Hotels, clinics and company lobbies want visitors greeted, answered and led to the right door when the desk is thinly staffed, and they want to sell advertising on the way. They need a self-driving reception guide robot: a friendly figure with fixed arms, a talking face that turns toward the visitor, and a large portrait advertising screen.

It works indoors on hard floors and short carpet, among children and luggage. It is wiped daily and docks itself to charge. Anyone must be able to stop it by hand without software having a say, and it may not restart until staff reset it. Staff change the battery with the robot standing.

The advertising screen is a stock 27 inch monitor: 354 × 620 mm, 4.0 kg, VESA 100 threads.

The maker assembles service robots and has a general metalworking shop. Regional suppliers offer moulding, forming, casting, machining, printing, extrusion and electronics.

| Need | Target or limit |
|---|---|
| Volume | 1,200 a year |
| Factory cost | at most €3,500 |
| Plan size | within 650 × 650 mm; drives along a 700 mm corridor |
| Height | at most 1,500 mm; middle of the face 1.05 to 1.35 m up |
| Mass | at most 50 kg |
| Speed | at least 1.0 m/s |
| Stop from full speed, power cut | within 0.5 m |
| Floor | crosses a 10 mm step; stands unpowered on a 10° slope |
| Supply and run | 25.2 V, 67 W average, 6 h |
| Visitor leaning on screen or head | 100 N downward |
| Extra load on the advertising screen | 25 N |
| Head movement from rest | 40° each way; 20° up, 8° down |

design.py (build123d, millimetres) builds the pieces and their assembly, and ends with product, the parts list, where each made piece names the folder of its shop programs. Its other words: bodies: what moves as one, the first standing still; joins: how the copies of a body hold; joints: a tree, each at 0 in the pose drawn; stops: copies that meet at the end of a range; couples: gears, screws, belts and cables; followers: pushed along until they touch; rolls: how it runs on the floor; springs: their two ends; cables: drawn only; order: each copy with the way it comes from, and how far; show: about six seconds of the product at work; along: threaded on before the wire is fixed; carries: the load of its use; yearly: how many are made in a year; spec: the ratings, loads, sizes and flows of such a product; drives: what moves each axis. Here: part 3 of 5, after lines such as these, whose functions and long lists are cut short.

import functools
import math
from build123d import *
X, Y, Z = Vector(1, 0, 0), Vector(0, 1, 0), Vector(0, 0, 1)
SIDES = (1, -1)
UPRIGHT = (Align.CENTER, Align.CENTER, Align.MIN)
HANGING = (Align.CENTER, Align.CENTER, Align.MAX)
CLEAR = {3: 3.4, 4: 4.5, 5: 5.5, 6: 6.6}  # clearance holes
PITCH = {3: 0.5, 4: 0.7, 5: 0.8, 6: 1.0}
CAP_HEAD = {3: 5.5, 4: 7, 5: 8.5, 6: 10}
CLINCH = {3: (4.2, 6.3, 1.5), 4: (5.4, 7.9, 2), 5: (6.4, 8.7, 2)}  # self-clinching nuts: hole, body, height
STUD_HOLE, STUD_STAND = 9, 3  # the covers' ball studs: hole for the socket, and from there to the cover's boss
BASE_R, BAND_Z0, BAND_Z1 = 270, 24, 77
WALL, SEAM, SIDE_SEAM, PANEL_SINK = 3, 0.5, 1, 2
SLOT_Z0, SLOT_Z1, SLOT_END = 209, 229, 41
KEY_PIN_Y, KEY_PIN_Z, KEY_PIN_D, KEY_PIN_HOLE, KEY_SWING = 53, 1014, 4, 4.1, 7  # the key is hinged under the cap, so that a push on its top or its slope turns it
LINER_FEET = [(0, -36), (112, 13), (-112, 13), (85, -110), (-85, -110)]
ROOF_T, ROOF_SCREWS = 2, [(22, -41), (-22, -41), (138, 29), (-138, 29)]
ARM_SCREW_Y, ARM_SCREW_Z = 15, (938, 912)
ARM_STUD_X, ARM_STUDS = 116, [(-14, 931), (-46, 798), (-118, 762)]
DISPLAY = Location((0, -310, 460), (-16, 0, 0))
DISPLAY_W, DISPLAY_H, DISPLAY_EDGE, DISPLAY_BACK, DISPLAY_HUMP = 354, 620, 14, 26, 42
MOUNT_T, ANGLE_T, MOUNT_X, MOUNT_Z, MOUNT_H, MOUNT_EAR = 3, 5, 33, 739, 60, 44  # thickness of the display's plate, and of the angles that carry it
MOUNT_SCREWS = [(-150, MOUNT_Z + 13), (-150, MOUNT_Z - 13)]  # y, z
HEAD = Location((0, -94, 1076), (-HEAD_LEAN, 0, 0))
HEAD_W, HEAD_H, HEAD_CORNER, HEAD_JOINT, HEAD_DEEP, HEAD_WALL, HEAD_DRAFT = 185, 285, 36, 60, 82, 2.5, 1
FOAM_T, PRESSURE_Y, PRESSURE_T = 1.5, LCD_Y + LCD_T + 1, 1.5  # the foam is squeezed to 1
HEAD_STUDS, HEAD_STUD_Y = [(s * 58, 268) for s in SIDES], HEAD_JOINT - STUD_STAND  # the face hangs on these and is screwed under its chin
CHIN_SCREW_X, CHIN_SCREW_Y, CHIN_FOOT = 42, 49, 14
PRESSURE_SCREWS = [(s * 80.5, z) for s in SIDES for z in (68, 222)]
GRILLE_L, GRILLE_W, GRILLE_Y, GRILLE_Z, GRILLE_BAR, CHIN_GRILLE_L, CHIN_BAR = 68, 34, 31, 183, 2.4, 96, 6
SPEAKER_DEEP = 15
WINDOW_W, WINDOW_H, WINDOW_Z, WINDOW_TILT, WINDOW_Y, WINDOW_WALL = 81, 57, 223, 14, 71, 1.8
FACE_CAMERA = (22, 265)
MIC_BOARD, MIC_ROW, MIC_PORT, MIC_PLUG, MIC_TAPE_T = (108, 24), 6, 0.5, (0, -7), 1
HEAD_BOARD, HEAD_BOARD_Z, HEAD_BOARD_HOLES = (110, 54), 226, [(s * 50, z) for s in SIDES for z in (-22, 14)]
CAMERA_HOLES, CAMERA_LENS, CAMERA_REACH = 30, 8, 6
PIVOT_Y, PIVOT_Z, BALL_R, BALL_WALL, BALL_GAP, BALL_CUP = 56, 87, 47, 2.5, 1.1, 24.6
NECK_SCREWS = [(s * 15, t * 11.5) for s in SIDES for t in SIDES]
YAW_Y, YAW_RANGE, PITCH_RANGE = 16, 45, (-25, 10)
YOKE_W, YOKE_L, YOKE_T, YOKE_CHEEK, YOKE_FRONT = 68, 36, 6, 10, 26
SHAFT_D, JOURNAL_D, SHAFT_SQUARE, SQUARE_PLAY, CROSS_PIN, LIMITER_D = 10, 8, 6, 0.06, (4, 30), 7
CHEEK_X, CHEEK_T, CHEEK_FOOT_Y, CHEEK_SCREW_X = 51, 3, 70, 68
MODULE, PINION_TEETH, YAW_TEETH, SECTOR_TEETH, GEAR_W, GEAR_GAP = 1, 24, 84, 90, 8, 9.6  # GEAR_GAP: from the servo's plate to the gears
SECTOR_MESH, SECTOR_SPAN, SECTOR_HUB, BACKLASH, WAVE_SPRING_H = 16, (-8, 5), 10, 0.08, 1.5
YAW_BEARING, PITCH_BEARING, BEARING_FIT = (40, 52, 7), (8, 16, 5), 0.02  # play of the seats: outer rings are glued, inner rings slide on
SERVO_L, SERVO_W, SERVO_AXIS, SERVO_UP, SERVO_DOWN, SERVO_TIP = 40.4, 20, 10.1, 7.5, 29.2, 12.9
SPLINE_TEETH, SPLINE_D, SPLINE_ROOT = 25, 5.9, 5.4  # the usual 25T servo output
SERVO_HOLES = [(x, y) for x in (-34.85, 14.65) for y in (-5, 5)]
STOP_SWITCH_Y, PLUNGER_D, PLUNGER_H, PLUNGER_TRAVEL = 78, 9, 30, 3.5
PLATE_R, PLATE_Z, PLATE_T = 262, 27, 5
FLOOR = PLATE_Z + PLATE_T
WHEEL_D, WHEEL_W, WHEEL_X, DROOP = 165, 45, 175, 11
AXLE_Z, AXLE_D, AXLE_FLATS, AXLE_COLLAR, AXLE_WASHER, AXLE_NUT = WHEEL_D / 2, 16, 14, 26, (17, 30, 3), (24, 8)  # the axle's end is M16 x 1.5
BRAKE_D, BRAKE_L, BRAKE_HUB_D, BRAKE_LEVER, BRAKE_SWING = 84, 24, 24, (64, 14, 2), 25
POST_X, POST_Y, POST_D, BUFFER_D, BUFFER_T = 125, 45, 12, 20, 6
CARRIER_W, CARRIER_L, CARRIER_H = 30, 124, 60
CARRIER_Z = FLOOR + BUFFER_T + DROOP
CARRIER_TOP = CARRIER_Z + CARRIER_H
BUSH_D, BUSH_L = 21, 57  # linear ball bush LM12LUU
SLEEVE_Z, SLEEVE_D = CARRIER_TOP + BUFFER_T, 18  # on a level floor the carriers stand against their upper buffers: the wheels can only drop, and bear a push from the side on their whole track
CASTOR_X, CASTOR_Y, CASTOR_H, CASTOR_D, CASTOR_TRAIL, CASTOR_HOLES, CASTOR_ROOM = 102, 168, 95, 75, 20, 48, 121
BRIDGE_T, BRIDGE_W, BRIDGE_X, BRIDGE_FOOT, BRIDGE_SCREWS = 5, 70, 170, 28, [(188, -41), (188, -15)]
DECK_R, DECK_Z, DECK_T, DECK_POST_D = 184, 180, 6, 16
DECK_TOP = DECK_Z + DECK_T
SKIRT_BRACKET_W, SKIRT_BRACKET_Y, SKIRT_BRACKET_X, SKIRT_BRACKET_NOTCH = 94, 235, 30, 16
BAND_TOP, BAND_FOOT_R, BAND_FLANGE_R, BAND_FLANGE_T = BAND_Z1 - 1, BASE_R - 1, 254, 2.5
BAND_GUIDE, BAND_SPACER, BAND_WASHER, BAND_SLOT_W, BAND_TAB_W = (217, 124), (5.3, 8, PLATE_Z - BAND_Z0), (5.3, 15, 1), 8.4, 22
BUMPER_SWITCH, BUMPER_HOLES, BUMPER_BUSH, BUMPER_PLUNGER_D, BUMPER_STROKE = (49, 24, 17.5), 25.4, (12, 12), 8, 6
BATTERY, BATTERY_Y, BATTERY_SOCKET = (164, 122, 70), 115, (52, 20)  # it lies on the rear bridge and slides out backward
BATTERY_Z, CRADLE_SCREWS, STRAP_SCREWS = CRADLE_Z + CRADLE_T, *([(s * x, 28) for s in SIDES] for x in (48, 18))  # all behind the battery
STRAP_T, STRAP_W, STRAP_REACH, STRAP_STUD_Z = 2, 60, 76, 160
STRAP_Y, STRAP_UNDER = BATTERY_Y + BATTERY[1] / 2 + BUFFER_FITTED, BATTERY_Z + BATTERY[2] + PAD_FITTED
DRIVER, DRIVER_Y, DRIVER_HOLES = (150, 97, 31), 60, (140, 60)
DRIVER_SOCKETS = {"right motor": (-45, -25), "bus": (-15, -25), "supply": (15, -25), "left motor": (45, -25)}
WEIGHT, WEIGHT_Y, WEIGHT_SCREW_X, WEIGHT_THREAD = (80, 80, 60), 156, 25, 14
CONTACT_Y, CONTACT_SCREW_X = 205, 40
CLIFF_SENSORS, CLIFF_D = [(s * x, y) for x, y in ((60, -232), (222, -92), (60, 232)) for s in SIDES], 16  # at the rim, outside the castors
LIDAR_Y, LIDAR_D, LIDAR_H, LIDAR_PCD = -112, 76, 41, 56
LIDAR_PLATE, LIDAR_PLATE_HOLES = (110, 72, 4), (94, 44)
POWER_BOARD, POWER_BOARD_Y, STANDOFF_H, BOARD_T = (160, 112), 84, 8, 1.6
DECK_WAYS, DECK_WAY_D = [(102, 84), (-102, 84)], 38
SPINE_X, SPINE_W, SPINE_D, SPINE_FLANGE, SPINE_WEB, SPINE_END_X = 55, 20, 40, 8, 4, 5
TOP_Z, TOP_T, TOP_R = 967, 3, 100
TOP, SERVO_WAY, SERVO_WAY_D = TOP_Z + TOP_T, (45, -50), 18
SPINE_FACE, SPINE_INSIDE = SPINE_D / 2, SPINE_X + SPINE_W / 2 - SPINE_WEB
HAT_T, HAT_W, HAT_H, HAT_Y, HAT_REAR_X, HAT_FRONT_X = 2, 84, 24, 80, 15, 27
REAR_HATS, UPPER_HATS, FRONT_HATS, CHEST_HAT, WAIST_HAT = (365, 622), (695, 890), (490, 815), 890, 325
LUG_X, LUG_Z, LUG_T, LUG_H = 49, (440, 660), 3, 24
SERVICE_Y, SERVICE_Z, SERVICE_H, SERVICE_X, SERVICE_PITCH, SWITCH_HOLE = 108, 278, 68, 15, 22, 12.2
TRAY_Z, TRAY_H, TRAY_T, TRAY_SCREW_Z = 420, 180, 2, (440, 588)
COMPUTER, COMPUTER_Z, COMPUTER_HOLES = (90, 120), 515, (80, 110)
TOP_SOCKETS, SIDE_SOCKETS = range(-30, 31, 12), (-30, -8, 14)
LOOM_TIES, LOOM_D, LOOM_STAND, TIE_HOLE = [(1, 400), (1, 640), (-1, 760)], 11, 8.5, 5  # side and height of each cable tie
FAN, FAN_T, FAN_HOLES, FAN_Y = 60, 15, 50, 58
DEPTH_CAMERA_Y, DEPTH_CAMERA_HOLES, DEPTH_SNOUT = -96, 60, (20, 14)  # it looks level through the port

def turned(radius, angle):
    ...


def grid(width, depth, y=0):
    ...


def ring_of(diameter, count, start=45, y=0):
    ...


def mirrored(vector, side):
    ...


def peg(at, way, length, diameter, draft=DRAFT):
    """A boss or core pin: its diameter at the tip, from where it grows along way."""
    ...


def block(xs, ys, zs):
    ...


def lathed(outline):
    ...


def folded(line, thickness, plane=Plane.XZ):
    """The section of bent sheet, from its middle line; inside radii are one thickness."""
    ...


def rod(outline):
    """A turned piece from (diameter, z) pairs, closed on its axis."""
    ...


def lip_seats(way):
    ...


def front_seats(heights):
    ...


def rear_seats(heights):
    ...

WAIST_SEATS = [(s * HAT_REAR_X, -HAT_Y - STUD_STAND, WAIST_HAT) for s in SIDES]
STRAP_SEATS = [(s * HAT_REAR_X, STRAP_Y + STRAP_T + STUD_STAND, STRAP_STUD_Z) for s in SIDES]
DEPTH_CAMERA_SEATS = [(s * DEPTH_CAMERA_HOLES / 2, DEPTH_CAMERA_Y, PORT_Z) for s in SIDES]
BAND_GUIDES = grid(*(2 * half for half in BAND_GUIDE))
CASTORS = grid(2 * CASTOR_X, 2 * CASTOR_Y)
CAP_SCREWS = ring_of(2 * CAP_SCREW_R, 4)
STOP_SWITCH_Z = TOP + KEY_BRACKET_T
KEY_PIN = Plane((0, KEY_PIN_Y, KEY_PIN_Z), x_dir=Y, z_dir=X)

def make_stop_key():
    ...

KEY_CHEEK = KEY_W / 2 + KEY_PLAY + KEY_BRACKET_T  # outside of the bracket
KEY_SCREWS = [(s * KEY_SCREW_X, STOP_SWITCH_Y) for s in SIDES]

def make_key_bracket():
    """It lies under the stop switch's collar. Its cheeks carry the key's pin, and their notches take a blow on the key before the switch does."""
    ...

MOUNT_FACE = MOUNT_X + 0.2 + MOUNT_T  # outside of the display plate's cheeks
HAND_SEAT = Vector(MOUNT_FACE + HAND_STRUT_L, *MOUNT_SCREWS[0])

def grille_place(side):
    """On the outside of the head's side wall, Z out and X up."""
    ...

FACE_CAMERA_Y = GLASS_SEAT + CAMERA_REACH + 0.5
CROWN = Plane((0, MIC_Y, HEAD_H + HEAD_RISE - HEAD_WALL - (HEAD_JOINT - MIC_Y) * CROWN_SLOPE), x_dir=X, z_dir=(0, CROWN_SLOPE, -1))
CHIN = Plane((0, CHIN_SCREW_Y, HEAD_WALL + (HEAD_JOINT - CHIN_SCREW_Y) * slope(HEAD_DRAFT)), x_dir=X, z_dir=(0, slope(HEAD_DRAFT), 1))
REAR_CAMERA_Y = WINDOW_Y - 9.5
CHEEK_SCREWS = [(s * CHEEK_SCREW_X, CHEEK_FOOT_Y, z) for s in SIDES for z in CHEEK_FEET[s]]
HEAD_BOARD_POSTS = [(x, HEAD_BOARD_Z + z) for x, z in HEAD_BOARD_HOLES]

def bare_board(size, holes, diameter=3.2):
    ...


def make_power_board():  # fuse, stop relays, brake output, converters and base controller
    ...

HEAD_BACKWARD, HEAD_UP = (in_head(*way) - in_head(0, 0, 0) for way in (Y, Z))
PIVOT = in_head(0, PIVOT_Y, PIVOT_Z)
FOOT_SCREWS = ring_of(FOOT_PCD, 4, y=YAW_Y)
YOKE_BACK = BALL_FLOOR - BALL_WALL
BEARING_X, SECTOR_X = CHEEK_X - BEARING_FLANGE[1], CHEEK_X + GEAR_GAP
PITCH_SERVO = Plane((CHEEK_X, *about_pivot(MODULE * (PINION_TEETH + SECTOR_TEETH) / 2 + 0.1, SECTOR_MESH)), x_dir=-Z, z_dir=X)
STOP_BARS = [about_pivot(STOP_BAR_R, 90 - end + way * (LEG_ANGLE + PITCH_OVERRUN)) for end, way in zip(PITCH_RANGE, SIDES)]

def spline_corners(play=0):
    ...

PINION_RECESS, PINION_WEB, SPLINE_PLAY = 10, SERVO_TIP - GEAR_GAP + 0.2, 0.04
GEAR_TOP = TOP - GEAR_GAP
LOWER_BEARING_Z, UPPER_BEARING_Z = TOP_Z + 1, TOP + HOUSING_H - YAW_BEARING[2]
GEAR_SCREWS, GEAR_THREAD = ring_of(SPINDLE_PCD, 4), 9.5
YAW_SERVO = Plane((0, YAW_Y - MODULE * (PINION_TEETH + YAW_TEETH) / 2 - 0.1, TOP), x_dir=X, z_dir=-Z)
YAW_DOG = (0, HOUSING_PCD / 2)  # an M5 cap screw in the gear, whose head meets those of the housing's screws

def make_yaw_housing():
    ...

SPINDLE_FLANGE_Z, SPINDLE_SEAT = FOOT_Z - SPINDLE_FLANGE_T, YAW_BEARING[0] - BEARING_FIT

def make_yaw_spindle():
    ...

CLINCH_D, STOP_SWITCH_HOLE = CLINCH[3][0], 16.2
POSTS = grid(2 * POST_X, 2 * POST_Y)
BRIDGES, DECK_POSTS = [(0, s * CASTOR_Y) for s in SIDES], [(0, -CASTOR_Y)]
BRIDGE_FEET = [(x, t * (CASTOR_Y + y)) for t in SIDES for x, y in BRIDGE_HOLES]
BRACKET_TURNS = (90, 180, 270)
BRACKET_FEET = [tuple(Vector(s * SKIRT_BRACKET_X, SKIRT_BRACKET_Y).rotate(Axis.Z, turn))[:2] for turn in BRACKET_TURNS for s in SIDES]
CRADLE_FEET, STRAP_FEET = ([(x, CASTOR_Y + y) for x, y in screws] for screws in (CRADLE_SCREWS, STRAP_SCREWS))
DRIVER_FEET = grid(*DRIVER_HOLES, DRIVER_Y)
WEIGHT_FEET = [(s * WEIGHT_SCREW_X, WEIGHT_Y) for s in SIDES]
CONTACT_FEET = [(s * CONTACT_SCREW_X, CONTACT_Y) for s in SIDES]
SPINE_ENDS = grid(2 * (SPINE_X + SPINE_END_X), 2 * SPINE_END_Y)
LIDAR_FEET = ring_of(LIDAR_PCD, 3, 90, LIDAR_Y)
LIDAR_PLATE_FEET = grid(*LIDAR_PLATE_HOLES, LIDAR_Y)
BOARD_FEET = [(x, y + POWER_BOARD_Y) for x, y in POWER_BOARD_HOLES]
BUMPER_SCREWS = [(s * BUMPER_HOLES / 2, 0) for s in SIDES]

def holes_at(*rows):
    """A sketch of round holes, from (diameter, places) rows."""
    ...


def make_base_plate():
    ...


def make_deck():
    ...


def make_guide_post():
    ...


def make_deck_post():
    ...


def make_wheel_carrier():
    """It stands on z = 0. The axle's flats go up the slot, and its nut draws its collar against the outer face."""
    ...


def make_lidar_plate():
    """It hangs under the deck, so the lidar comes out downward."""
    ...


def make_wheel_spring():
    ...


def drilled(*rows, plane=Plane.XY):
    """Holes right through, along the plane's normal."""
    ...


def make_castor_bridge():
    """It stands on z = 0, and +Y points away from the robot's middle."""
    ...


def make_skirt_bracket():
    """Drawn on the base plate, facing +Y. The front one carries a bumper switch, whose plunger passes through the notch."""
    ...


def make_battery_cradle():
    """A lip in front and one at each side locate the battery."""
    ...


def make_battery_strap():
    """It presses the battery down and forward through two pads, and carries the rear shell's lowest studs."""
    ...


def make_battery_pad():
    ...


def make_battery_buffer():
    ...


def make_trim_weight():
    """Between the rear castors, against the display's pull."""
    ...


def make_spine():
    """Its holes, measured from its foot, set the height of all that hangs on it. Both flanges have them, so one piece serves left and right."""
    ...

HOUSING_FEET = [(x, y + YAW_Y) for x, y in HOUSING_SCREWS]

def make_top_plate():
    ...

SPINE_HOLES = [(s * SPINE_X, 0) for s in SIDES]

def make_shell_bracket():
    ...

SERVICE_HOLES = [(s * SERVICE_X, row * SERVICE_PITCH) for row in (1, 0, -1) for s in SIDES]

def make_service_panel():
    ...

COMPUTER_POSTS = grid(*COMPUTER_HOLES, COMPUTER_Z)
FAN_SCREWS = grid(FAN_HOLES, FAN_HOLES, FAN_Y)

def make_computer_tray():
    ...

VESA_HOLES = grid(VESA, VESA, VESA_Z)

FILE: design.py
def make_camera():
    """The lens looks along +Z from the board's face."""
    with BuildPart() as camera:
        with BuildSketch():
            RectangleRounded(38, 14, 2)
            add(holes_at((2.5, [(s * CAMERA_HOLES / 2, 0) for s in SIDES])), mode=Mode.SUBTRACT)
        extrude(amount=-1.2)
        add([rod([(CAMERA_LENS, 0), (CAMERA_LENS, CAMERA_REACH), (4, CAMERA_REACH), (3, CAMERA_REACH - 0.5)]), block((-5, 5), (-3, 3), (-4.2, -1.2))])
    return camera.part


def make_depth_camera():
    """Its ears lie against the bosses at z = 0; lens and emitter look along +Z from the snout."""
    with BuildPart() as camera:
        with BuildSketch():
            SlotOverall(DEPTH_CAMERA_HOLES + 12, 12)
            add(holes_at((CLEAR[3], [(s * DEPTH_CAMERA_HOLES / 2, 0) for s in SIDES])), mode=Mode.SUBTRACT)
        extrude(amount=-2)
        with BuildSketch(Plane.XY.offset(4)):
            RectangleRounded(48, 26, 3)
        extrude(amount=-20)
        Cylinder(DEPTH_SNOUT[0] / 2, DEPTH_SNOUT[1], align=UPRIGHT)
        add(peg((0, 0, DEPTH_SNOUT[1]), -Z, 0.5, DEPTH_SNOUT[0] - 3, 0), mode=Mode.SUBTRACT)
    return camera.part


def make_speaker():
    """In its own closed box."""
    with BuildPart() as speaker:
        with BuildSketch():
            SlotOverall(GRILLE_L + 2, GRILLE_W + 2)
        extrude(amount=-SPEAKER_DEEP)
        with BuildSketch():
            SlotOverall(GRILLE_L - 6, GRILLE_W - 6)
        extrude(amount=-3, taper=60, mode=Mode.SUBTRACT)
    return speaker.part


def make_servo_case():
    """Its ears lie against the plate at z = 0, and the output points along +Z."""
    middle = SERVO_AXIS - SERVO_L / 2
    with BuildPart() as case:
        with BuildSketch(Plane.XY.offset(-SERVO_DOWN)):
            with Locations((middle, 0)):
                RectangleRounded(SERVO_L, SERVO_W, 1)
        extrude(amount=SERVO_DOWN + SERVO_UP)
        with BuildSketch():
            with Locations((middle, 0)):
                RectangleRounded(54.5, SERVO_W, 1.6)
            add(holes_at((CLEAR[3], SERVO_HOLES)), mode=Mode.SUBTRACT)
        extrude(amount=-2.5)
        Cylinder(6.5, SERVO_UP + 1.6, align=UPRIGHT)
        add(peg((0, 0, SERVO_UP - 6), Z, 10, SPLINE_D + 1.2, 0), mode=Mode.SUBTRACT)
    return case.part


def make_servo_output():
    with BuildPart() as output:
        add(peg((0, 0, SERVO_UP - 5.9), Z, GEAR_GAP - SERVO_UP + 5.9, SPLINE_D + 1.1, 0))
        with BuildSketch(Plane.XY.offset(GEAR_GAP)):
            Polygon(*spline_corners(), align=None)
        extrude(amount=SERVO_TIP - GEAR_GAP)
        add(peg((0, 0, SERVO_TIP), -Z, 7, 3, 0), mode=Mode.SUBTRACT)
    return output.part


def raceway(bore, outside, width, play=0):
    """The inner ring's land with its groove, from z = 0 up."""
    land = bore / 2 + (outside - bore) * 0.16 + play
    groove = land - (outside - bore) * 0.06
    return [(land, 8 * play), (land, 0.3 * width), (groove, 0.4 * width), (groove, 0.6 * width), (land, 0.7 * width), (land, width - 8 * play)]


def inner_ring(bore, outside, width):
    return lathed([(bore / 2, 0), *raceway(bore, outside, width), (bore / 2, width)])


def outer_ring(bore, outside, width, flange=None):
    """With the balls and shields."""
    rim = outside / 2 - (outside - bore) * 0.13
    edge = [(flange[0] / 2, 0), (flange[0] / 2, flange[1]), (outside / 2, flange[1])] if flange else [(outside / 2, 0)]
    return lathed([(rim, 0.4), (rim, 0), *edge, (outside / 2, width), (rim, width), (rim, width - 0.4), *raceway(bore, outside, width, 0.05)[::-1]])


HUB_BEARING, HUB_HALF, AXLE_SEAT = (17, 35, 10), 21.5, POST_X + CARRIER_W / 2 - WHEEL_X
AXLE_END = AXLE_SEAT - CARRIER_W - AXLE_WASHER[2] - AXLE_NUT[1] - 3


def make_hub_stator():
    """Hub motor about Z, which points out of the robot: the hollow axle, with its collar and its flats toward Y, and the wound stator."""
    journal, collar, tip = HUB_BEARING[0] / 2, AXLE_COLLAR / 2, HUB_HALF + BRAKE_L
    with BuildPart() as stator:
        add(lathed([(4, AXLE_END), (AXLE_D / 2, AXLE_END), (AXLE_D / 2, AXLE_SEAT), (collar, AXLE_SEAT), (collar, -HUB_HALF - 1), (journal, -HUB_HALF - 1), (journal, -10), (14, -10), (14, -3), (36, -3), (36, -13), (52, -13),
                    (52, 13), (36, 13), (36, 3), (14, 3), (14, 10), (journal, 10), (journal, tip), (0, tip), (0, 0), (4, 0)]))
        add([block((-AXLE_D, AXLE_D), (s * AXLE_FLATS / 2, s * AXLE_D), (AXLE_END, AXLE_SEAT)) for s in SIDES], mode=Mode.SUBTRACT)
        with PolarLocations(47, 27):
            Box(12, 2.5, 30, mode=Mode.SUBTRACT)
    return stator.part


def make_hub_brake():
    """On the axle's outer end. Springs press its disc on the rotor's side, and its coil or its lever lifts it."""
    face, back, hub = HUB_HALF + 0.2, HUB_HALF + BRAKE_L, BRAKE_HUB_D / 2
    groove = [(BRAKE_D / 2 - 3, back - 4), (hub, back - 4), (hub, back - 1.6), (hub + 5, back - 1.6), (hub + 5, back)]
    return lathed([(HUB_BEARING[0] / 2, face), (BRAKE_D / 2, face), (BRAKE_D / 2, back - 7), *groove, (HUB_BEARING[0] / 2, back)])


def make_brake_lever():
    """It points down through the base plate, where a finger under the band reaches it."""
    length, width, thickness = BRAKE_LEVER
    with BuildPart() as lever:
        with BuildSketch(Plane.XY.offset(HUB_HALF + BRAKE_L - 3.8)):
            Circle(BRAKE_HUB_D / 2 + 7)
            SlotOverall(length, width, align=(Align.MAX, Align.CENTER))
            Circle(BRAKE_HUB_D / 2 + 0.05, mode=Mode.SUBTRACT)
        extrude(amount=thickness)
    return lever.part


def make_hub_rotor():
    seat, bore = HUB_BEARING[1] / 2, HUB_BEARING[0] / 2 + 1
    half = [(62, 19), (55, HUB_HALF), (bore, HUB_HALF), (bore, HUB_HALF - 1), (seat - 2, HUB_HALF - 1), (seat - 2, 20), (seat, 20), (seat, 10), (seat + 4, 10), (seat + 5, 17.5), (52.6, 17.5)]
    return lathed([*half, *((r, -z) for r, z in reversed(half))])


def make_hub_tyre():
    with BuildPart() as tyre:
        with BuildSketch(Plane.XZ) as section:
            with Locations((62, 0)):
                Rectangle(WHEEL_D / 2 - 62, WHEEL_W, align=(Align.MIN, Align.CENTER))
            fillet(section.vertices().group_by(Axis.X)[-1], 13)
        revolve(axis=Axis.Z)
    return tyre.part


def make_castor_plate():
    """Its top is z = 0, and the wheel trails toward +Y."""
    with BuildPart() as plate:
        with BuildSketch():
            RectangleRounded(60, 60, 5)
            add(holes_at((6.2, grid(CASTOR_HOLES, CASTOR_HOLES))), mode=Mode.SUBTRACT)
        extrude(amount=-2)
        add(rod([(9.6, -14), (11.6, -12.2), (8, -12.2), (8, -5.6), (36.8, -5.6), (28.8, -2)]))
    return plate.part


CASTOR_AXLE = Plane((0, CASTOR_TRAIL, CASTOR_D / 2 - CASTOR_H), z_dir=X)


def make_castor_fork():
    axle = CASTOR_AXLE.origin.Z
    with BuildPart() as fork:
        extrude(folded([(13.5, -CASTOR_H), (13.5, -11), (-13.5, -11), (-13.5, -CASTOR_H)], 2), 40, both=True)
        with BuildSketch(Plane.YZ):
            Polygon((-20, -10), (-20, -18), (CASTOR_TRAIL - 6, axle - 7), (CASTOR_TRAIL + 6, axle - 7), (CASTOR_TRAIL + 8, axle + 1), (20, -10), align=None)
        extrude(amount=20, both=True, mode=Mode.INTERSECT)
        add([rod([(40, -10), (36.8, -5.7)]), rod([(9, -18), (9, -14.5), (6, -14.5), (6, 14.5), (9, 14.5), (9, 18)]).moved(CASTOR_AXLE.location)])
        add(peg((0, 0, -13), Z, 10, 8.2, 0), mode=Mode.SUBTRACT)
    return fork.part


def make_castor_wheel():
    half = [(3.1, 12.3), (7.4, 12.3), (7.4, 4), (28, 4), (28, 11), (CASTOR_D / 2 - 3, 11), (CASTOR_D / 2, 8)]
    return lathed([*half, *((r, -z) for r, z in reversed(half))])


def make_guide_bush():
    """Its seals lie a little inside the sleeve."""
    end = [(POST_D / 2 + 0.02, 0.6), (BUSH_D / 2 - 1.8, 0.6), (BUSH_D / 2 - 1.8, 0), (BUSH_D / 2 - 0.4, 0), (BUSH_D / 2, 0.4)]
    return lathed([*end, *((r, BUSH_L - z) for r, z in reversed(end))])


def make_bump_stop():
    return sleeve(POST_D - 0.2, BUFFER_D, BUFFER_T)


def grommet(hole, plate):
    """The plate's underside is z = 0."""
    groove, bore = hole / 2, hole / 2 - 3
    return lathed([(bore, -2), (groove - 0.5, -2), (groove + 0.8, 0), (groove, 0), (groove, plate), (groove + 2, plate), (groove + 1, plate + 2), (bore, plate + 2)])


def make_stud_socket():
    """Its flange lies on z = 0, and its lip behind a bracket."""
    groove = STUD_HOLE / 2
    return lathed([(3.2, 1.5), (6.5, 1.5), (6.5, 0), (groove, 0), (groove, -HAT_T), (groove + 0.7, -HAT_T), (groove, -4.6), (3.05, -4.6), (3.05, -2.2), (2.5, -1.4), (2.5, 0.8)])


STUD_THREAD = 8.4


def make_ball_stud():
    """Drawn in its socket; a thread-forming screw stands on its hexagon."""
    with BuildPart() as stud:
        add(rod([(4, -4.5), (6, -3.3), (6, -2.3), (4.8, -1.45), (4.8, STUD_STAND), (4.2, STUD_STAND), (4.2, STUD_STAND + STUD_THREAD - 1.5), (2.4, STUD_STAND + STUD_THREAD)]))
        with BuildSketch(Plane.XY.offset(STUD_STAND)):
            RegularPolygon(4, 6, major_radius=False)
        extrude(amount=-1.5)
    return stud.part


def make_loom_tie():
    """A push mount on the spine's web, whose face is z = 0, with its tie drawn round the loom."""
    with BuildPart() as tie:
        add(rod([(TIE_HOLE - 2, -SPINE_WEB - 3), (TIE_HOLE + 1, -SPINE_WEB), (TIE_HOLE, -SPINE_WEB), (TIE_HOLE, 0), (10, 0), (10, 2.5)]))
        with BuildSketch(Plane.XZ):
            with Locations((0, LOOM_STAND)):
                Circle(LOOM_D / 2 + 1.2)
                Circle(LOOM_D / 2, mode=Mode.SUBTRACT)
        extrude(amount=2.5, both=True)
    return tie.part


SOCKET_H = 8


def make_battery():
    with BuildPart() as battery:
        Box(*BATTERY, align=UPRIGHT)
        fillet(battery.edges(), 4)
        with Locations((BATTERY_SOCKET[0], (BATTERY[1] + SOCKET_H) / 2, BATTERY_SOCKET[1])):  # keyed socket
            Box(24, SOCKET_H, 10)
    return battery.part


def make_motor_driver():
    with BuildPart() as driver:
        Box(*DRIVER[:2], 3, align=UPRIGHT)
        Box(DRIVER[0] - 22, *DRIVER[1:], align=UPRIGHT)
        with Locations(*[(*p, DRIVER[2]) for p in DRIVER_SOCKETS.values()]):  # keyed sockets
            Box(20, 10, SOCKET_H, align=UPRIGHT)
        add(drilled((CLEAR[4], grid(*DRIVER_HOLES))), mode=Mode.SUBTRACT)
    return driver.part


def make_contact_block():
    with BuildPart() as holder:
        with BuildSketch():
            RectangleRounded(2 * CONTACT_SCREW_X + 14, 26, 4)
            add(holes_at((CLEAR[4], [(x, 0) for x, _ in CONTACT_FEET])), mode=Mode.SUBTRACT)
        extrude(amount=-5)
        add(block((-16, 16), (-5, 5), (0, 12)))
    return holder.part


def make_contact():
    with BuildPart() as contact:
        Box(24, 20, 3, align=HANGING)
        chamfer(contact.faces().sort_by(Axis.Z)[0].edges(), 2)
    return contact.part


def make_cliff_sensor():
    """It looks down from a rubber sleeve, whose collar lies on z = 0."""
    return rod([(CLIFF_D - 4, -PLATE_T - 2), (CLIFF_D + 1, -PLATE_T - 1), (CLIFF_D + 1, -PLATE_T), (CLIFF_D + 0.1, -PLATE_T), (CLIFF_D + 0.1, 0), (CLIFF_D + 5, 0), (CLIFF_D + 5, 2), (CLIFF_D - 2, 2), (CLIFF_D - 2, 14)])


def make_lidar_base():
    with BuildPart() as base:
        Cylinder(LIDAR_D / 2, SLOT_Z0 - DECK_TOP, align=UPRIGHT)
        add([peg((*p, 0), Z, 7, 3, 0) for p in ring_of(LIDAR_PCD, 3, 90)], mode=Mode.SUBTRACT)
    return base.part


def make_lidar_window():
    return rod([(LIDAR_D - 4, SLOT_Z0 - DECK_TOP), (LIDAR_D - 6, LIDAR_H - 2), (LIDAR_D - 10, LIDAR_H)])


def make_computer():
    """A board computer under its heat sink; the board's underside is z = 0."""
    with BuildPart() as computer:
        add(bare_board(COMPUTER, grid(*COMPUTER_HOLES)))
        with Locations(*[(x, COMPUTER[1] / 2 - 5, BOARD_T) for x in TOP_SOCKETS], *[(s * (COMPUTER[0] / 2 - 5), y, BOARD_T) for s in SIDES for y in SIDE_SOCKETS]):  # keyed sockets
            Box(10, 10, SOCKET_H, align=UPRIGHT)
    return computer.part


def make_computer_sink():
    with BuildPart() as sink:
        with Locations((0, -10, BOARD_T)):
            Box(62, 80, 30, align=UPRIGHT)
        with Locations((0, -10, BOARD_T + 6)):
            with GridLocations(6, 0, 10, 1):
                Box(4, 80, 30, align=UPRIGHT, mode=Mode.SUBTRACT)
    return sink.part


def make_fan_frame():
    with BuildPart() as frame:
        with BuildSketch():
            RectangleRounded(FAN, FAN, 4)
            add(holes_at((FAN - 3, [(0, 0)]), (4.3, grid(FAN_HOLES, FAN_HOLES))), mode=Mode.SUBTRACT)
        extrude(amount=FAN_T)
        add(rod([(29, 0), (29, 2.4), (3, 2.4), (3, 11)]))
        with PolarLocations(FAN / 2 - 8.5, 3, 90):
            Box(16, 3.8, 2.4, align=UPRIGHT)
    return frame.part


def make_fan_rotor():
    with BuildPart() as rotor:
        add(lathed([(1.55, 2.8), (14.5, 2.8), (14.5, FAN_T - 1.5), (13.5, FAN_T - 0.5), (0, FAN_T - 0.5), (0, 11.2), (1.55, 11.2)]))
        with PolarLocations(19.5, 7):
            with Locations((0, 0, 8.6)):
                Box(14, 14, 1, rotation=(40, 0, 0))
    return rotor.part


def make_stop_switch():
    """Its collar lies on the plate at z = 0."""
    with BuildPart() as switch:
        add(rod([(16, -10), (16, 0), (20, 0), (20, 5), (13, 5), (13, 16)]))
        add(block((-5.5, 5.5), (-5.5, 5.5), (-28, -10)))
        add(peg((0, 0, -2), Z, 20, PLUNGER_D + 0.1, 0), mode=Mode.SUBTRACT)
    return switch.part


def make_stop_plunger():
    return rod([(PLUNGER_D - 0.06, PLUNGER_TRAVEL - 2), (PLUNGER_D - 0.06, PLUNGER_H - 0.5), (PLUNGER_D - 1, PLUNGER_H)])


CLIP = (3.2, 7, 0.6)  # E-clip: groove, outside, thickness
CLIP_X = -KEY_CHEEK - 0.2


def make_key_pin():
    """About the middle of its grip."""
    d, (groove, _, thickness) = KEY_PIN_D - 0.03, CLIP
    land, end = CLIP_X - thickness - 0.05, KEY_CHEEK - 64
    return rod([(d - 0.8, end), (d, end + 0.4), (d, land), (groove, land), (groove, CLIP_X), (d, CLIP_X), (d, KEY_CHEEK), (6, KEY_CHEEK), (6, KEY_CHEEK + 1)])


def make_clip():
    """It opens toward +X."""
    groove, outside, thickness = CLIP
    with BuildPart() as clip:
        with BuildSketch():
            Circle(outside / 2)
            Circle(groove / 2, mode=Mode.SUBTRACT)
            Rectangle(outside, 0.85 * groove, align=(Align.MIN, Align.CENTER), mode=Mode.SUBTRACT)
        extrude(amount=thickness)
    return clip.part


BUMPER_AXIS = Plane((0, BUMPER_SWITCH[1] / 2, BUMPER_SWITCH[2] / 2), z_dir=Y)

def make_bumper_switch():
    """It lies on z = 0, and its plunger points along +Y."""
    with BuildPart() as switch:
        Box(*BUMPER_SWITCH, align=UPRIGHT)
        add(sleeve(BUMPER_PLUNGER_D + 0.1, *BUMPER_BUSH).moved(BUMPER_AXIS.location))
        add([peg(BUMPER_AXIS.origin, -Y, BUMPER_STROKE, BUMPER_PLUNGER_D + 0.1, 0), *drilled((4.2, BUMPER_SCREWS))], mode=Mode.SUBTRACT)
    return switch.part


def make_bumper_plunger():
    tip = BAND_FOOT_R - WALL - SKIRT_BRACKET_Y - BUMPER_SWITCH[1] / 2
    return rod([(BUMPER_PLUNGER_D, 0), (BUMPER_PLUNGER_D, tip - 1), (BUMPER_PLUNGER_D / 2, tip)])


def panel_nut(thread, flats, height):
    with BuildPart() as nut:
        with BuildSketch():
            RegularPolygon(flats / 2, 6, major_radius=False)
            Circle(thread / 2, mode=Mode.SUBTRACT)
        extrude(amount=-height)
    return nut.part


def make_push_button():
    return rod([(10, -24), (10, -12), (12, -12), (12, 0), (16, 0), (16, 2), (9, 2), (9, 5)])


def make_service_socket():
    return lathed([(0, -18), (5, -18), (5, -12), (6, -12), (6, 0), (8, 0), (8, 2), (5, 2), (5, 9), (4, 9), (4, 0), (0, 0)])


def standoff(size, flats, length, stud):
    with BuildPart() as pillar:
        with BuildSketch():
            RegularPolygon(flats / 2, 6, major_radius=False)
        extrude(amount=length)
        Cylinder(size / 2, stud, align=HANGING)
        add(peg((0, 0, length), -Z, 2 * size, size, 0), mode=Mode.SUBTRACT)
    return pillar.part


def sleeve(bore, outside, length):
    return lathed([(bore / 2, 0), (outside / 2, 0), (outside / 2, length), (bore / 2, length)])


def clinch_nut(size):
    shank, body, height = CLINCH[size]
    return lathed([(size / 2, -0.9), (shank / 2, -0.9), (shank / 2, 0), (body / 2, 0), (body / 2, height), (size / 2, height)])


def make_cross_pin():
    """About its middle."""
    (d, length), end = CROSS_PIN, 0.7
    with BuildPart() as pin:
        add(rod([(d - end, -length / 2), (d, end - length / 2), (d, length / 2 - end), (d - end, length / 2)]))
        add([peg((0, 0, -length), Z, 2 * length, 0.6 * d, 0), block((-0.25, 0.25), (0, d), (-length, length))], mode=Mode.SUBTRACT)
    return pin.part


def make_magnet():
    return rod([(6, 0), (6, 3)])


@functools.cache
def screw(name):
    """A standard screw by its name; the head bears on z = 0 and the shank points down."""
    kind, size = name.split()
    d, length = map(float, size.lstrip("M").split("x"))
    if kind == "TAPPING":
        return rod([(0.2 * d, -length), (d, 0.8 * d - length), (d, 0), (1.9 * d, 0), (1.9 * d, 0.48 * d), (1.27 * d, 0.83 * d)]) - [block((-a * d, a * d), (-b * d, b * d), (0.3 * d, d)) for a, b in ((0.5, 0.1), (0.1, 0.5))]
    shank = [(0.77 * d, -length), (d, 0.12 * d - length), (d, 0)]
    cap = CAP_HEAD[d]
    head, key = {"ISO4762": ([(cap, 0), (cap, 0.9 * d), (0.9 * cap, d)], 0.8 * d), "ISO7380": ([(1.9 * d, 0), (1.9 * d, 0.08 * d), (1.72 * d, 0.22 * d), (0.76 * d, 0.55 * d)], 0.62 * d)}[kind]
    with BuildPart() as body:
        add(rod(shank + head))
        with BuildSketch(Plane.XY.offset((shank + head)[-1][1])):
            RegularPolygon(key / 2, 6, major_radius=False)
        extrude(amount=-0.45 * d, mode=Mode.SUBTRACT)
    return body.part


# ---------------------------------------------------------------- where everything stands

ORIGIN = Location()


def stand(at, way=Z, x=None):
    return Plane(at, x_dir=x, z_dir=way).location


def level(points, z, way=Z):
    return [stand((*p, z), way, X) for p in points]


def depthwise(points, y, way, frame=ORIGIN):
    return [frame * stand((x, y, z), way, X) for x, z in points]


def facing(seats, way, thickness):
    return [stand(Vector(p) + way * thickness, way) for p in seats]


def hat_places(heights, turn):
    return [Location((0, 0, z), (0, 0, turn)) for z in heights]


def camera_screws(place):
    return [place * stand((s * CAMERA_HOLES / 2, 0, -1.2), -Z) for s in SIDES]


def on_spine(heights, way):
    return [(Vector(s * SPINE_X, way.Y * SPINE_FACE, z), way) for z in heights for s in SIDES]


WHEELS = [stand((s * WHEEL_X, 0, AXLE_Z), X * s, Z) for s in SIDES]
CASTOR_TOPS = level(CASTORS, CASTOR_H)
CASTOR_FORKS = [Location((x, y, CASTOR_H), (0, 0, 180 * (y > 0))) for x, y in CASTORS]  # all trail inward, where the robot stands worst
BALL = stand(PIVOT, HEAD_BACKWARD, X)
YAW_AXIS = Location((0, YAW_Y, 0))
SERVOS = [YAW_SERVO.location, HEAD * PITCH_SERVO.location]
SERVO_OUTPUTS = [servo * Rot(0, 0, mesh - 180 / PINION_TEETH) for servo, mesh in zip(SERVOS, (0, SECTOR_MESH))]
SECTOR = HEAD * stand((SECTOR_X, PIVOT_Y, PIVOT_Z), X, (0, *turned(1, 90 + SECTOR_MESH)))
CAMERAS = [HEAD * stand((0, REAR_CAMERA_Y, WINDOW_Z), Y, X), HEAD * stand((FACE_CAMERA[0], FACE_CAMERA_Y, FACE_CAMERA[1]), -Y, X)]
GRILLES = [HEAD * grille_place(s).location for s in SIDES]
PITCH_BEARINGS = [HEAD * stand((s * BEARING_X, PIVOT_Y, PIVOT_Z), X * s) for s in SIDES]
YAW_BEARINGS = [Location((0, YAW_Y, z)) for z in (LOWER_BEARING_Z, UPPER_BEARING_Z)]
COMPUTER_Y = SPINE_FACE + STANDOFF_H
COMPUTER_PLACE = stand((0, COMPUTER_Y, COMPUTER_Z), Y, -X)
HEAD_BOARD_PLACE = HEAD * stand((0, PRESSURE_Y + STANDOFF_H, HEAD_BOARD_Z), Y, -X)
POWER_BOARD_PLACE = Location((0, POWER_BOARD_Y, DECK_TOP + STANDOFF_H))
MIC_TAPE_PLACE = HEAD * CROWN.location * Pos(0, -MIC_ROW)
MIC_BOARD_PLACE = MIC_TAPE_PLACE * Pos(0, 0, MIC_TAPE_T)
CHIN_PLACES = [HEAD * CHIN.location * Pos(s * CHIN_SCREW_X, 0) for s in SIDES]
SERVICE_PLACES = [stand((x, SERVICE_Y, SERVICE_Z + z), Y, X) for x, z in SERVICE_HOLES]
BUMPERS = [Location((0, -SKIRT_BRACKET_Y, FLOOR + HAT_T), (0, 0, 180)), Location((0, SKIRT_BRACKET_Y, FLOOR))]
STOP_SWITCH_PLACE = Pos(0, STOP_SWITCH_Y, STOP_SWITCH_Z)
AXLE_WASHERS = [wheel * stand((0, 0, AXLE_SEAT - CARRIER_W), -Z, X) for wheel in WHEELS]
LIDAR_PLATE_Z, WASHER_T = DECK_Z - LIDAR_PLATE[2], 0.8
GEAR_WASHERS = [*(servo * Pos(0, 0, GEAR_GAP + PINION_WEB) for servo in SERVOS), SECTOR * Pos(0, 0, GEAR_W)]
LIP_WAYS = (X, -X, -Y)
STUDS = (facing(rear_seats(REAR_HATS + UPPER_HATS), Y, -STUD_STAND) + [stand((s * ARM_STUD_X, *p), X * s) for s in SIDES for p in ARM_STUDS]
         + facing(WAIST_SEATS, -Y, -STUD_STAND) + facing(STRAP_SEATS, Y, -STUD_STAND) + depthwise(HEAD_STUDS, HEAD_STUD_Y, Y, HEAD))
M4_NUTS = [place for turn in BRACKET_TURNS for way in [Y.rotate(Axis.Z, turn)] for place in facing(lip_seats(way), -way, HAT_T)] + facing(front_seats(FRONT_HATS + (CHEST_HAT,)), Y, HAT_T)

# Each joint on the spine: its screws' seats and the way that they face, and the thickness that they clamp
SPINE_JOINTS = {
    "Rear bracket screw": (on_spine(REAR_HATS + UPPER_HATS + (SERVICE_Z,) + TRAY_SCREW_Z, Y), HAT_T),
    "Front bracket screw": (on_spine(FRONT_HATS + (CHEST_HAT, WAIST_HAT), -Y), HAT_T),
    "Display bracket screw": (on_spine((MOUNT_Z + MOUNT_EAR, MOUNT_Z - MOUNT_EAR), -Y), ANGLE_T),
    "Side panel screw": (on_spine(LUG_Z, -Y), LUG_T),
    "Shoulder screw": ([(Vector(s * (SPINE_X + SPINE_W / 2), ARM_SCREW_Y, z), X * s) for s in SIDES for z in ARM_SCREW_Z], WALL),
}

# Screws by their job: size and places
SCREWS = {
    "Castor screw": ("ISO7380 M5x8", [stand((x + a, y + b, CASTOR_H - 2), -Z) for x, y in CASTORS for a, b in grid(CASTOR_HOLES, CASTOR_HOLES)]),
    "Deck post foot screw": ("ISO4762 M6x16", level(DECK_POSTS, CASTOR_H, -Z)),
    "Bridge screw": ("ISO7380 M5x10", level(BRIDGE_FEET, FLOOR + BRIDGE_T)),
    "Skirt bracket screw": ("ISO7380 M5x8", level(BRACKET_FEET, FLOOR + HAT_T)),
    "Strap screw": ("ISO7380 M5x10", level(STRAP_FEET, BATTERY_Z + STRAP_T)),
    "Cradle screw": ("ISO7380 M5x8", level(CRADLE_FEET, CASTOR_H, -Z)),
    "Weight screw": ("ISO4762 M6x16", level(WEIGHT_FEET, PLATE_Z, -Z)),
    "Bumper switch screw": ("ISO7380 M4x25", [switch * Pos(*p, BUMPER_SWITCH[2]) for switch in BUMPERS for p in BUMPER_SCREWS]),
    "Driver screw": ("ISO7380 M4x8", level(DRIVER_FEET, FLOOR + 3)),
    "Contact screw": ("ISO7380 M4x10", level(CONTACT_FEET, PLATE_Z - 5, -Z)),
    "Guide post foot screw": ("ISO4762 M6x16", level(POSTS, PLATE_Z, -Z)),
    "Deck screw": ("ISO4762 M6x16", level(POSTS + DECK_POSTS, DECK_TOP)),
    "Lidar screw": ("ISO7380 M3x16", level(LIDAR_FEET, LIDAR_PLATE_Z, -Z)),
    "Lidar plate screw": ("ISO7380 M4x10", level(LIDAR_PLATE_FEET, LIDAR_PLATE_Z, -Z)),
    "Power board screw": ("ISO7380 M3x6", level(BOARD_FEET, DECK_TOP + STANDOFF_H + BOARD_T)),
    "Spine foot screw": ("ISO4762 M5x20", level(SPINE_ENDS, DECK_Z, -Z)),
    "Spine top screw": ("ISO4762 M5x20", level(SPINE_ENDS, TOP)),
    "Liner screw": ("ISO7380 M4x8", level(LINER_FEET, DECK_TOP + WALL)),
    "Roof screw": ("TAPPING 2.9x9.5", level(ROOF_SCREWS, SLOT_Z1 + ROOF_T)),
    "Housing screw": ("ISO4762 M5x10", level(HOUSING_FEET, TOP_Z, -Z)),
    "Yaw stop screw": ("ISO4762 M5x8", [YAW_AXIS * Pos(*YAW_DOG, GEAR_TOP)]),
    "Servo screw": ("ISO7380 M3x6", [servo * stand((*p, -2.5), -Z) for servo in SERVOS for p in SERVO_HOLES]),
    "Gear screw": ("ISO4762 M3x6", [washer * Pos(0, 0, WASHER_T) for washer in GEAR_WASHERS]),
    "Key bracket screw": ("ISO7380 M4x6", level(KEY_SCREWS, STOP_SWITCH_Z)),
    "Cap screw": ("TAPPING 4.2x13", level(CAP_SCREWS, TOP_Z, -Z)),
    "Neck foot screw": ("ISO4762 M4x12", level(FOOT_SCREWS, SPINDLE_FLANGE_Z, -Z)),
    "Yaw gear screw": ("ISO4762 M4x16", level([(x, y + YAW_Y) for x, y in GEAR_SCREWS], GEAR_TOP - GEAR_W, -Z)),
    "Computer screw": ("ISO7380 M3x6", depthwise(COMPUTER_POSTS, COMPUTER_Y + BOARD_T, Y)),
    "Fan screw": ("ISO4762 M3x20", level(FAN_SCREWS, TRAY_Z + FAN_T)),
    "Front shell screw": ("ISO7380 M4x8", facing(front_seats(FRONT_HATS + (CHEST_HAT,)), -Y, WALL)),
    "Lip screw": ("ISO7380 M4x8", [place for way in LIP_WAYS for place in facing(lip_seats(way), way, WALL)]),
    "Band screw": ("ISO7380 M5x10", level(BAND_GUIDES, BAND_Z0 - BAND_WASHER[2], -Z)),
    "Camera screw": ("TAPPING 2.2x6.5", [place for camera in CAMERAS for place in camera_screws(camera)]),
    "Depth camera screw": ("TAPPING 2.9x9.5", facing(DEPTH_CAMERA_SEATS, Y, 2)),
    "Stop bar screw": ("ISO7380 M4x10", [HEAD * stand((s * (CHEEK_X + CHEEK_T), *p), X * s) for s in SIDES for p in STOP_BARS]),
    "Cheek screw": ("TAPPING 2.9x9.5", [HEAD * place for place in facing(CHEEK_SCREWS, -Y, CHEEK_T)]),
    "Yoke screw": ("ISO4762 M4x16", [BALL * stand((*p, YOKE_BACK - YOKE_T), -Z) for p in NECK_SCREWS]),
    "Pressure plate screw": ("TAPPING 2.9x9.5", depthwise(PRESSURE_SCREWS, PRESSURE_Y + PRESSURE_T, Y, HEAD)),
    "Head board screw": ("ISO7380 M3x6", depthwise(HEAD_BOARD_POSTS, PRESSURE_Y + STANDOFF_H + BOARD_T, Y, HEAD)),
    "Head screw": ("ISO7380 M3x8", [place * stand((0, 0, -HEAD_WALL), -Z) for place in CHIN_PLACES]),
    "VESA screw": ("ISO7380 M4x10", depthwise(VESA_HOLES, DISPLAY_HUMP + MOUNT_T, Y, DISPLAY)),
    "Display screw": ("ISO7380 M5x12", [stand((s * MOUNT_FACE, *MOUNT_SCREWS[1]), X * s) for s in SIDES]),
    "Hand screw": ("ISO7380 M5x10", [stand(mirrored(HAND_SEAT + X * WALL, s), X * s) for s in SIDES]),
    **{name: (f"ISO7380 M5x{12 if thickness == ANGLE_T else 10}", [stand(at + way * thickness, way) for at, way in seats]) for name, (seats, thickness) in SPINE_JOINTS.items()},
}
NEAR_ABS = [f"{job} screw" for job in ("Liner", "Front shell", "Lip", "Band", "Side panel", "Shoulder", "Hand", "Head", "Lidar", "VESA", "Key bracket", "Bumper switch")]  # which liquid thread lock would crack

SILVER, GREY, BLACK = "#c4c7ca paint", "#6f7072 paint", "#1e1e20 plastic"
HUB_MOTOR = "brushless hub motor 6.5 inch, 24 V 150 W, 4 N m rated, 10 N m peak, Hall sensors and 1024 line encoder, spring-applied brake 4 N m, 24 V, 20 W to open and 10 W to hold, with a latching hand release"
CASTOR = "swivel castor 75 mm, 95 high, 20 trail, 60 mm plate, rubber tread, 60 kg"
BUMPER = "snap-action switch 49 x 24 x 17.5 with a sprung plunger, 5 N, opens at 1.3 of 6 mm, 1 NC, gold contacts, 30 V 0.1 A"
SERVO = "bus servo 12 V, metal gears 275:1, 12-bit magnetic encoder, 0.5 N m rated, 1.9 N m stall, 1.2 A"
STOP_SWITCH = "stop switch 16 mm, push to latch and push to release, 2 NC, 36 V 3 A"  # releasing it starts nothing: only the reset button does
MONITOR = "27 inch LCD monitor, 9 to 36 V, 24 W, VESA 100"
LIDAR = "2D lidar, 5 V 2.5 W, 25 m"
COMPUTER_UNIT = "eight-core board computer 8 GB with IMU, Wi-Fi and heat sink, 12 V 12 W"
CONTACTS = "dock charging contact block, 2 poles, 10 A"
FAN_UNIT = "axial fan 60 x 60 x 15, 12 V 1.6 W, 28 m3/h"
MAIN_SWITCH = "main switch, latching push button 12 mm, 36 V 5 A"
SOCKET = "panel socket M12, 8 poles, for USB or Ethernet"
PANEL_THREAD = {"male": True, "d": 12, "pitch": 1, "from": [0, 0, 0], "to": [0, 0, -12]}


def made(material, finish):
    return {"material": material, "finish": finish}


def bought(name, material, finish, grams, threads=None):
    return {"bought": name, "material": material, "finish": finish, "grams": grams, **({"threads": threads} if threads else {})}


def locked(name, size):
    return size if size.startswith("TAPPING") else f"{size} with {'nylon patch' if name in NEAR_ABS else 'thread lock'}"


def thread(d, start, end, male=False, pitch=None):
    return {"male": male, "d": d, "pitch": pitch or PITCH[d], "from": list(start), "to": list(end)}


# Each piece: what builds it, what it is, and where its copies stand
PIECES = {
    "Base plate": (make_base_plate, made("mild steel S235", "zinc steel"), [Pos(0, 0, PLATE_Z)]),
    "Castor bridge": (make_castor_bridge, made("mild steel S235", "zinc steel"), [Location((*p, FLOOR), (0, 0, turn)) for p, turn in zip(BRIDGES, (0, 180))]),
    "Castor plate": (make_castor_plate, bought(CASTOR, "zinc steel", "zinc steel", 86), CASTOR_TOPS),
    "Castor fork": (make_castor_fork, bought(CASTOR, "zinc steel", "zinc steel", 110), CASTOR_FORKS),
    "Castor wheel": (make_castor_wheel, bought(CASTOR, "rubber", "dark grey rubber", 80), [fork * CASTOR_AXLE.location for fork in CASTOR_FORKS]),
    "Skirt bracket": (make_skirt_bracket, made("steel DC01", "zinc steel"), [Rot(0, 0, turn) for turn in BRACKET_TURNS]),
    "Guide post": (make_guide_post, made("hardened shaft steel", "ground steel"), level(POSTS, 0)),
    "Deck post": (make_deck_post, made("aluminium 6061-T6", "aluminium"), level(DECK_POSTS, 0)),
    "Wheel carrier": (make_wheel_carrier, made("aluminium 6061-T6", "aluminium"), level([(s * POST_X, 0) for s in SIDES], CARRIER_Z)),
    "Axle washer": (lambda: sleeve(*AXLE_WASHER), {"bought": "ISO7089 M16"}, AXLE_WASHERS),
    "Axle nut": (lambda: panel_nut(AXLE_D, *AXLE_NUT), bought("thin nut ISO 8675 M16 x 1.5 with thread lock", "steel", "zinc steel", 18, [thread(AXLE_D, (0, 0, 0), (0, 0, -AXLE_NUT[1]), pitch=1.5)]),
                 [washer * Pos(0, 0, AXLE_WASHER[2] + AXLE_NUT[1]) for washer in AXLE_WASHERS]),
    "Guide bush": (make_guide_bush, bought("linear ball bush 12 x 21 x 57, long, 657 N", "bearing steel", "ground steel", 80), level(POSTS, CARRIER_Z)),
    "Bump stop": (make_bump_stop, bought("rubber buffer ring 12 x 20 x 6", "rubber NBR", "black rubber", 1.5), level(POSTS, FLOOR) + level(POSTS, SLEEVE_Z - BUFFER_T)),
    "Post sleeve": (lambda: sleeve(POST_D + 0.3, SLEEVE_D, DECK_Z - SLEEVE_Z), bought("round spacer 12.3 x 18 x 65", "aluminium", "aluminium", 24), level(POSTS, SLEEVE_Z)),
    "Wheel spring": (make_wheel_spring, made("spring steel", "zinc steel"), level(POSTS, CARRIER_TOP)),
    "Hub motor stator": (make_hub_stator, bought(HUB_MOTOR, "steel", "copper", 1330, [thread(AXLE_D, (0, 0, AXLE_SEAT), (0, 0, AXLE_END), True, 1.5)]), WHEELS),
    "Hub motor brake": (make_hub_brake, bought(HUB_MOTOR, "steel", "zinc steel", 700), WHEELS),
    "Hub motor brake lever": (make_brake_lever, bought(HUB_MOTOR, "steel", "red paint", 20), WHEELS),
    "Hub motor bearing inner ring": (lambda: inner_ring(*HUB_BEARING), bought(HUB_MOTOR, "bearing steel", "ground steel", 12), [wheel * Pos(0, 0, z) for wheel in WHEELS for z in (-20, 10)]),
    "Hub motor bearing outer ring": (lambda: outer_ring(*HUB_BEARING), bought(HUB_MOTOR, "bearing steel", "ground steel", 27), [wheel * Pos(0, 0, z) for wheel in WHEELS for z in (-20, 10)]),
    "Hub motor rotor": (make_hub_rotor, bought(HUB_MOTOR, "aluminium", "black paint", 1050), WHEELS),
    "Hub motor tyre": (make_hub_tyre, bought(HUB_MOTOR, "rubber", "black rubber", 450), WHEELS),
    "Battery": (make_battery, bought("lithium battery pack 7S6P, 25.2 V 20 Ah, with protection board, thermistor and fuse", "lithium cells", "#2c5aa0 plastic", 3200), [Pos(0, BATTERY_Y, BATTERY_Z)]),
    "Battery pad": (make_battery_pad, made("foam", "dark grey foam"), [stand((0, STRAP_Y - STRAP_REACH / 2 - 5, STRAP_UNDER), -Z, X)]),
    "Battery buffer": (make_battery_buffer, made("foam", "dark grey foam"), [stand((0, STRAP_Y, BATTERY_Z + 28), -Y, X)]),
    "Battery strap": (make_battery_strap, made("steel DC01", "zinc steel"), [ORIGIN]),
    "Battery cradle": (make_battery_cradle, made("steel DC01", "zinc steel"), [ORIGIN]),
    "Trim weight": (make_trim_weight, made("mild steel S235", "zinc steel"), [Pos(0, WEIGHT_Y, FLOOR)]),
    "Motor driver": (make_motor_driver, bought("two-channel hub servo driver, 24 V, 2 x 15 A, CAN and enable input", "aluminium", "black paint", 420), [Pos(0, DRIVER_Y, FLOOR)]),
    "Charging block": (make_contact_block, bought(CONTACTS, "PA6-GF30", BLACK, 22), [Pos(0, CONTACT_Y, PLATE_Z)]),
    "Charging contact": (make_contact, bought(CONTACTS, "copper", "nickel", 11), level([(s * 17, CONTACT_Y) for s in SIDES], PLATE_Z - 5)),
    "Cliff sensor": (make_cliff_sensor, bought("infrared floor sensor 16 mm in a rubber sleeve, 5 V 0.1 W", "rubber", "black rubber", 9), level(CLIFF_SENSORS, FLOOR)),
    "Bumper switch": (make_bumper_switch, bought(BUMPER, "PBT-GF30", BLACK, 44), BUMPERS),
    "Bumper switch plunger": (make_bumper_plunger, bought(BUMPER, "steel", "nickel", 7), [switch * BUMPER_AXIS.location for switch in BUMPERS]),
    "Deck": (make_deck, made("aluminium 5052-H32", "aluminium"), [Pos(0, 0, DECK_Z)]),
    "Deck grommet": (lambda: grommet(DECK_WAY_D, DECK_T), bought("cable grommet, 38 mm hole, 6 mm plate", "rubber NBR", "black rubber", 5), level(DECK_WAYS, DECK_Z)),
    "Lidar plate": (make_lidar_plate, made("aluminium 5052-H32", "aluminium"), [Pos(0, LIDAR_Y, LIDAR_PLATE_Z)]),
    "Lidar spacer": (lambda: sleeve(3.2, 6, DECK_T), bought("round spacer 3.2 x 6 x 6", "aluminium", "aluminium", 0.3), level(LIDAR_FEET, DECK_Z)),
    "Lidar base": (make_lidar_base, bought(LIDAR, "ABS", BLACK, 130, [thread(3, (*p, 0), (*p, 7)) for p in ring_of(LIDAR_PCD, 3, 90)]), [Pos(0, LIDAR_Y, DECK_TOP)]),
    "Lidar window": (make_lidar_window, bought(LIDAR, "PC", BLACK, 60), [Pos(0, LIDAR_Y, DECK_TOP)]),
    "Board standoff": (lambda: standoff(3, 5.5, STANDOFF_H, DECK_T), bought("hexagon standoff M3 x 8, male and female", "brass", "brass", 1.7, [thread(3, (0, 0, 0), (0, 0, -DECK_T), True), thread(3, (0, 0, STANDOFF_H), (0, 0, 2))]), level(BOARD_FEET, DECK_TOP)),
    "Power board": (make_power_board, made("FR4", "green"), [POWER_BOARD_PLACE]),
    "Spine": (make_spine, made("aluminium 6063-T6", "aluminium"), [Location((*p, DECK_TOP), (0, 0, turn)) for p, turn in zip(SPINE_HOLES, (0, 180))]),
    "Loom tie": (make_loom_tie, bought("cable tie with a push mount, 5 mm hole, 4 mm plate", "PA6", BLACK, 0.8), [stand((s * SPINE_INSIDE, 0, z), -X * s, Y) for s, z in LOOM_TIES]),
    "Shell bracket": (make_shell_bracket, made("steel DC01", "zinc steel"), hat_places(REAR_HATS + UPPER_HATS, 0) + hat_places(FRONT_HATS + (CHEST_HAT, WAIST_HAT), 180)),
    "Stud socket": (make_stud_socket, bought("rubber socket for a 6 mm ball stud, 9 mm hole, 2 mm plate, 40 N to pull out", "rubber EPDM", "black rubber", 0.5), STUDS),
    "Ball stud": (make_ball_stud, bought("ball stud 6 mm with a thread-forming screw 4.2", "steel", "zinc steel", 2.4, [thread(4.2, (0, 0, STUD_STAND), (0, 0, STUD_STAND + STUD_THREAD), True, -1.4)]), STUDS),
    "Fan nut": (lambda: clinch_nut(3), {"bought": "CLINCH M3"}, level(FAN_SCREWS, TRAY_Z - TRAY_T, -Z)),
    "Chin nut": (lambda: clinch_nut(3), {"bought": "CLINCH M3"}, [place * Pos(0, 0, CHEEK_T) for place in CHIN_PLACES]),
    "Cover nut": (lambda: clinch_nut(4), {"bought": "CLINCH M4"}, M4_NUTS),
    "Display nut": (lambda: clinch_nut(5), {"bought": "CLINCH M5"}, [stand((s * (MOUNT_X - ANGLE_T), *p), -X * s) for s in SIDES for p in MOUNT_SCREWS]),
    "Service panel": (make_service_panel, made("steel DC01", "zinc steel"), hat_places([SERVICE_Z], 0)),
    "Main switch": (make_push_button, bought(MAIN_SWITCH, "brass", "nickel", 12, [PANEL_THREAD]), SERVICE_PLACES[:1]),
    "Reset button": (make_push_button, bought("reset button, momentary push button 12 mm, 1 NO, 36 V 2 A", "brass", "nickel", 12, [PANEL_THREAD]), SERVICE_PLACES[1:2]),
    "Brake switch": (make_push_button, bought("brake release button, momentary push button 12 mm with a ring lamp 24 V, 1 NO, 36 V 2 A", "brass", "nickel", 12, [PANEL_THREAD]), SERVICE_PLACES[2:3]),
    "Charging socket": (make_service_socket, bought("panel socket M12, 3 poles, 5 A, for the charger, whose plug ties the third pole to minus", "brass", "nickel", 14, [PANEL_THREAD]), SERVICE_PLACES[3:4]),
    "Service socket": (make_service_socket, bought(SOCKET, "brass", "nickel", 14, [PANEL_THREAD]), SERVICE_PLACES[4:]),
    "Panel nut": (lambda: panel_nut(12, 15, 2.5), bought("panel nut M12 x 1", "brass", "nickel", 2, [thread(12, (0, 0, 0), (0, 0, -2.5), pitch=1)]), [place * Pos(0, 0, -HAT_T) for place in SERVICE_PLACES]),
    "Computer tray": (make_computer_tray, made("aluminium 5052-H32", "aluminium"), [ORIGIN]),
    "Clinch standoff": (lambda: sleeve(3, CLINCH_D, STANDOFF_H), {"bought": "STANDOFF M3x8"}, depthwise(COMPUTER_POSTS, SPINE_FACE, Y) + depthwise(HEAD_BOARD_POSTS, PRESSURE_Y, Y, HEAD)),
    "Computer": (make_computer, bought(COMPUTER_UNIT, "FR4", "green", 110), [COMPUTER_PLACE]),
    "Computer heat sink": (make_computer_sink, bought(COMPUTER_UNIT, "aluminium", "black paint", 190), [COMPUTER_PLACE]),
    "Fan frame": (make_fan_frame, bought(FAN_UNIT, "PBT-GF30", BLACK, 24), [Pos(0, FAN_Y, TRAY_Z)]),
    "Fan rotor": (make_fan_rotor, bought(FAN_UNIT, "PBT-GF30", "dark grey plastic", 17), [Pos(0, FAN_Y, TRAY_Z)]),
    "Top plate": (make_top_plate, made("mild steel S235", "zinc steel"), [Pos(0, 0, TOP_Z)]),
    "Grommet": (lambda: grommet(SERVO_WAY_D, TOP_T), bought("cable grommet, 18 mm hole, 3 mm plate", "rubber NBR", "black rubber", 1.3), [Pos(*SERVO_WAY, TOP_Z)]),
    "Stop switch": (make_stop_switch, bought(STOP_SWITCH, "PA6", BLACK, 11, [thread(16, (0, 0, 0), (0, 0, -10), True, 1)]), [STOP_SWITCH_PLACE]),
    "Stop switch plunger": (make_stop_plunger, bought(STOP_SWITCH, "PA6", "grey plastic", 2), [STOP_SWITCH_PLACE]),
    "Stop switch nut": (lambda: panel_nut(16, 19, 4), bought("panel nut M16 x 1", "PA6", "grey plastic", 1, [thread(16, (0, 0, 0), (0, 0, -4), pitch=1)]), [Pos(0, STOP_SWITCH_Y, TOP_Z)]),
    "Emergency stop key": (make_stop_key, made("PC", "#b4161a plastic"), [ORIGIN]),
    "Key bracket": (make_key_bracket, made("steel DC01", "zinc steel"), [ORIGIN]),
    "Key pin": (make_key_pin, bought("clevis pin 4 x 64 with a groove for an E-clip", "steel", "zinc steel", 6.5), [KEY_PIN.location]),
    "Key pin clip": (make_clip, {"bought": "DIN6799 3.2"}, [KEY_PIN.location * Pos(0, 0, CLIP_X - CLIP[2])]),
    "Yaw housing": (make_yaw_housing, made("aluminium 6061-T6", "aluminium"), [YAW_AXIS]),

    "Yaw bearing outer ring": (lambda: outer_ring(*YAW_BEARING), bought("thin section bearing 40 x 52 x 7, radial, 3.4 kN", "bearing steel", "ground steel", 19), YAW_BEARINGS),
    "Yaw bearing inner ring": (lambda: inner_ring(*YAW_BEARING), bought("thin section bearing 40 x 52 x 7, radial, 3.4 kN", "bearing steel", "ground steel", 13), YAW_BEARINGS),
    "Yaw spindle": (make_yaw_spindle, made("aluminium 6061-T6", "aluminium"), [YAW_AXIS]),
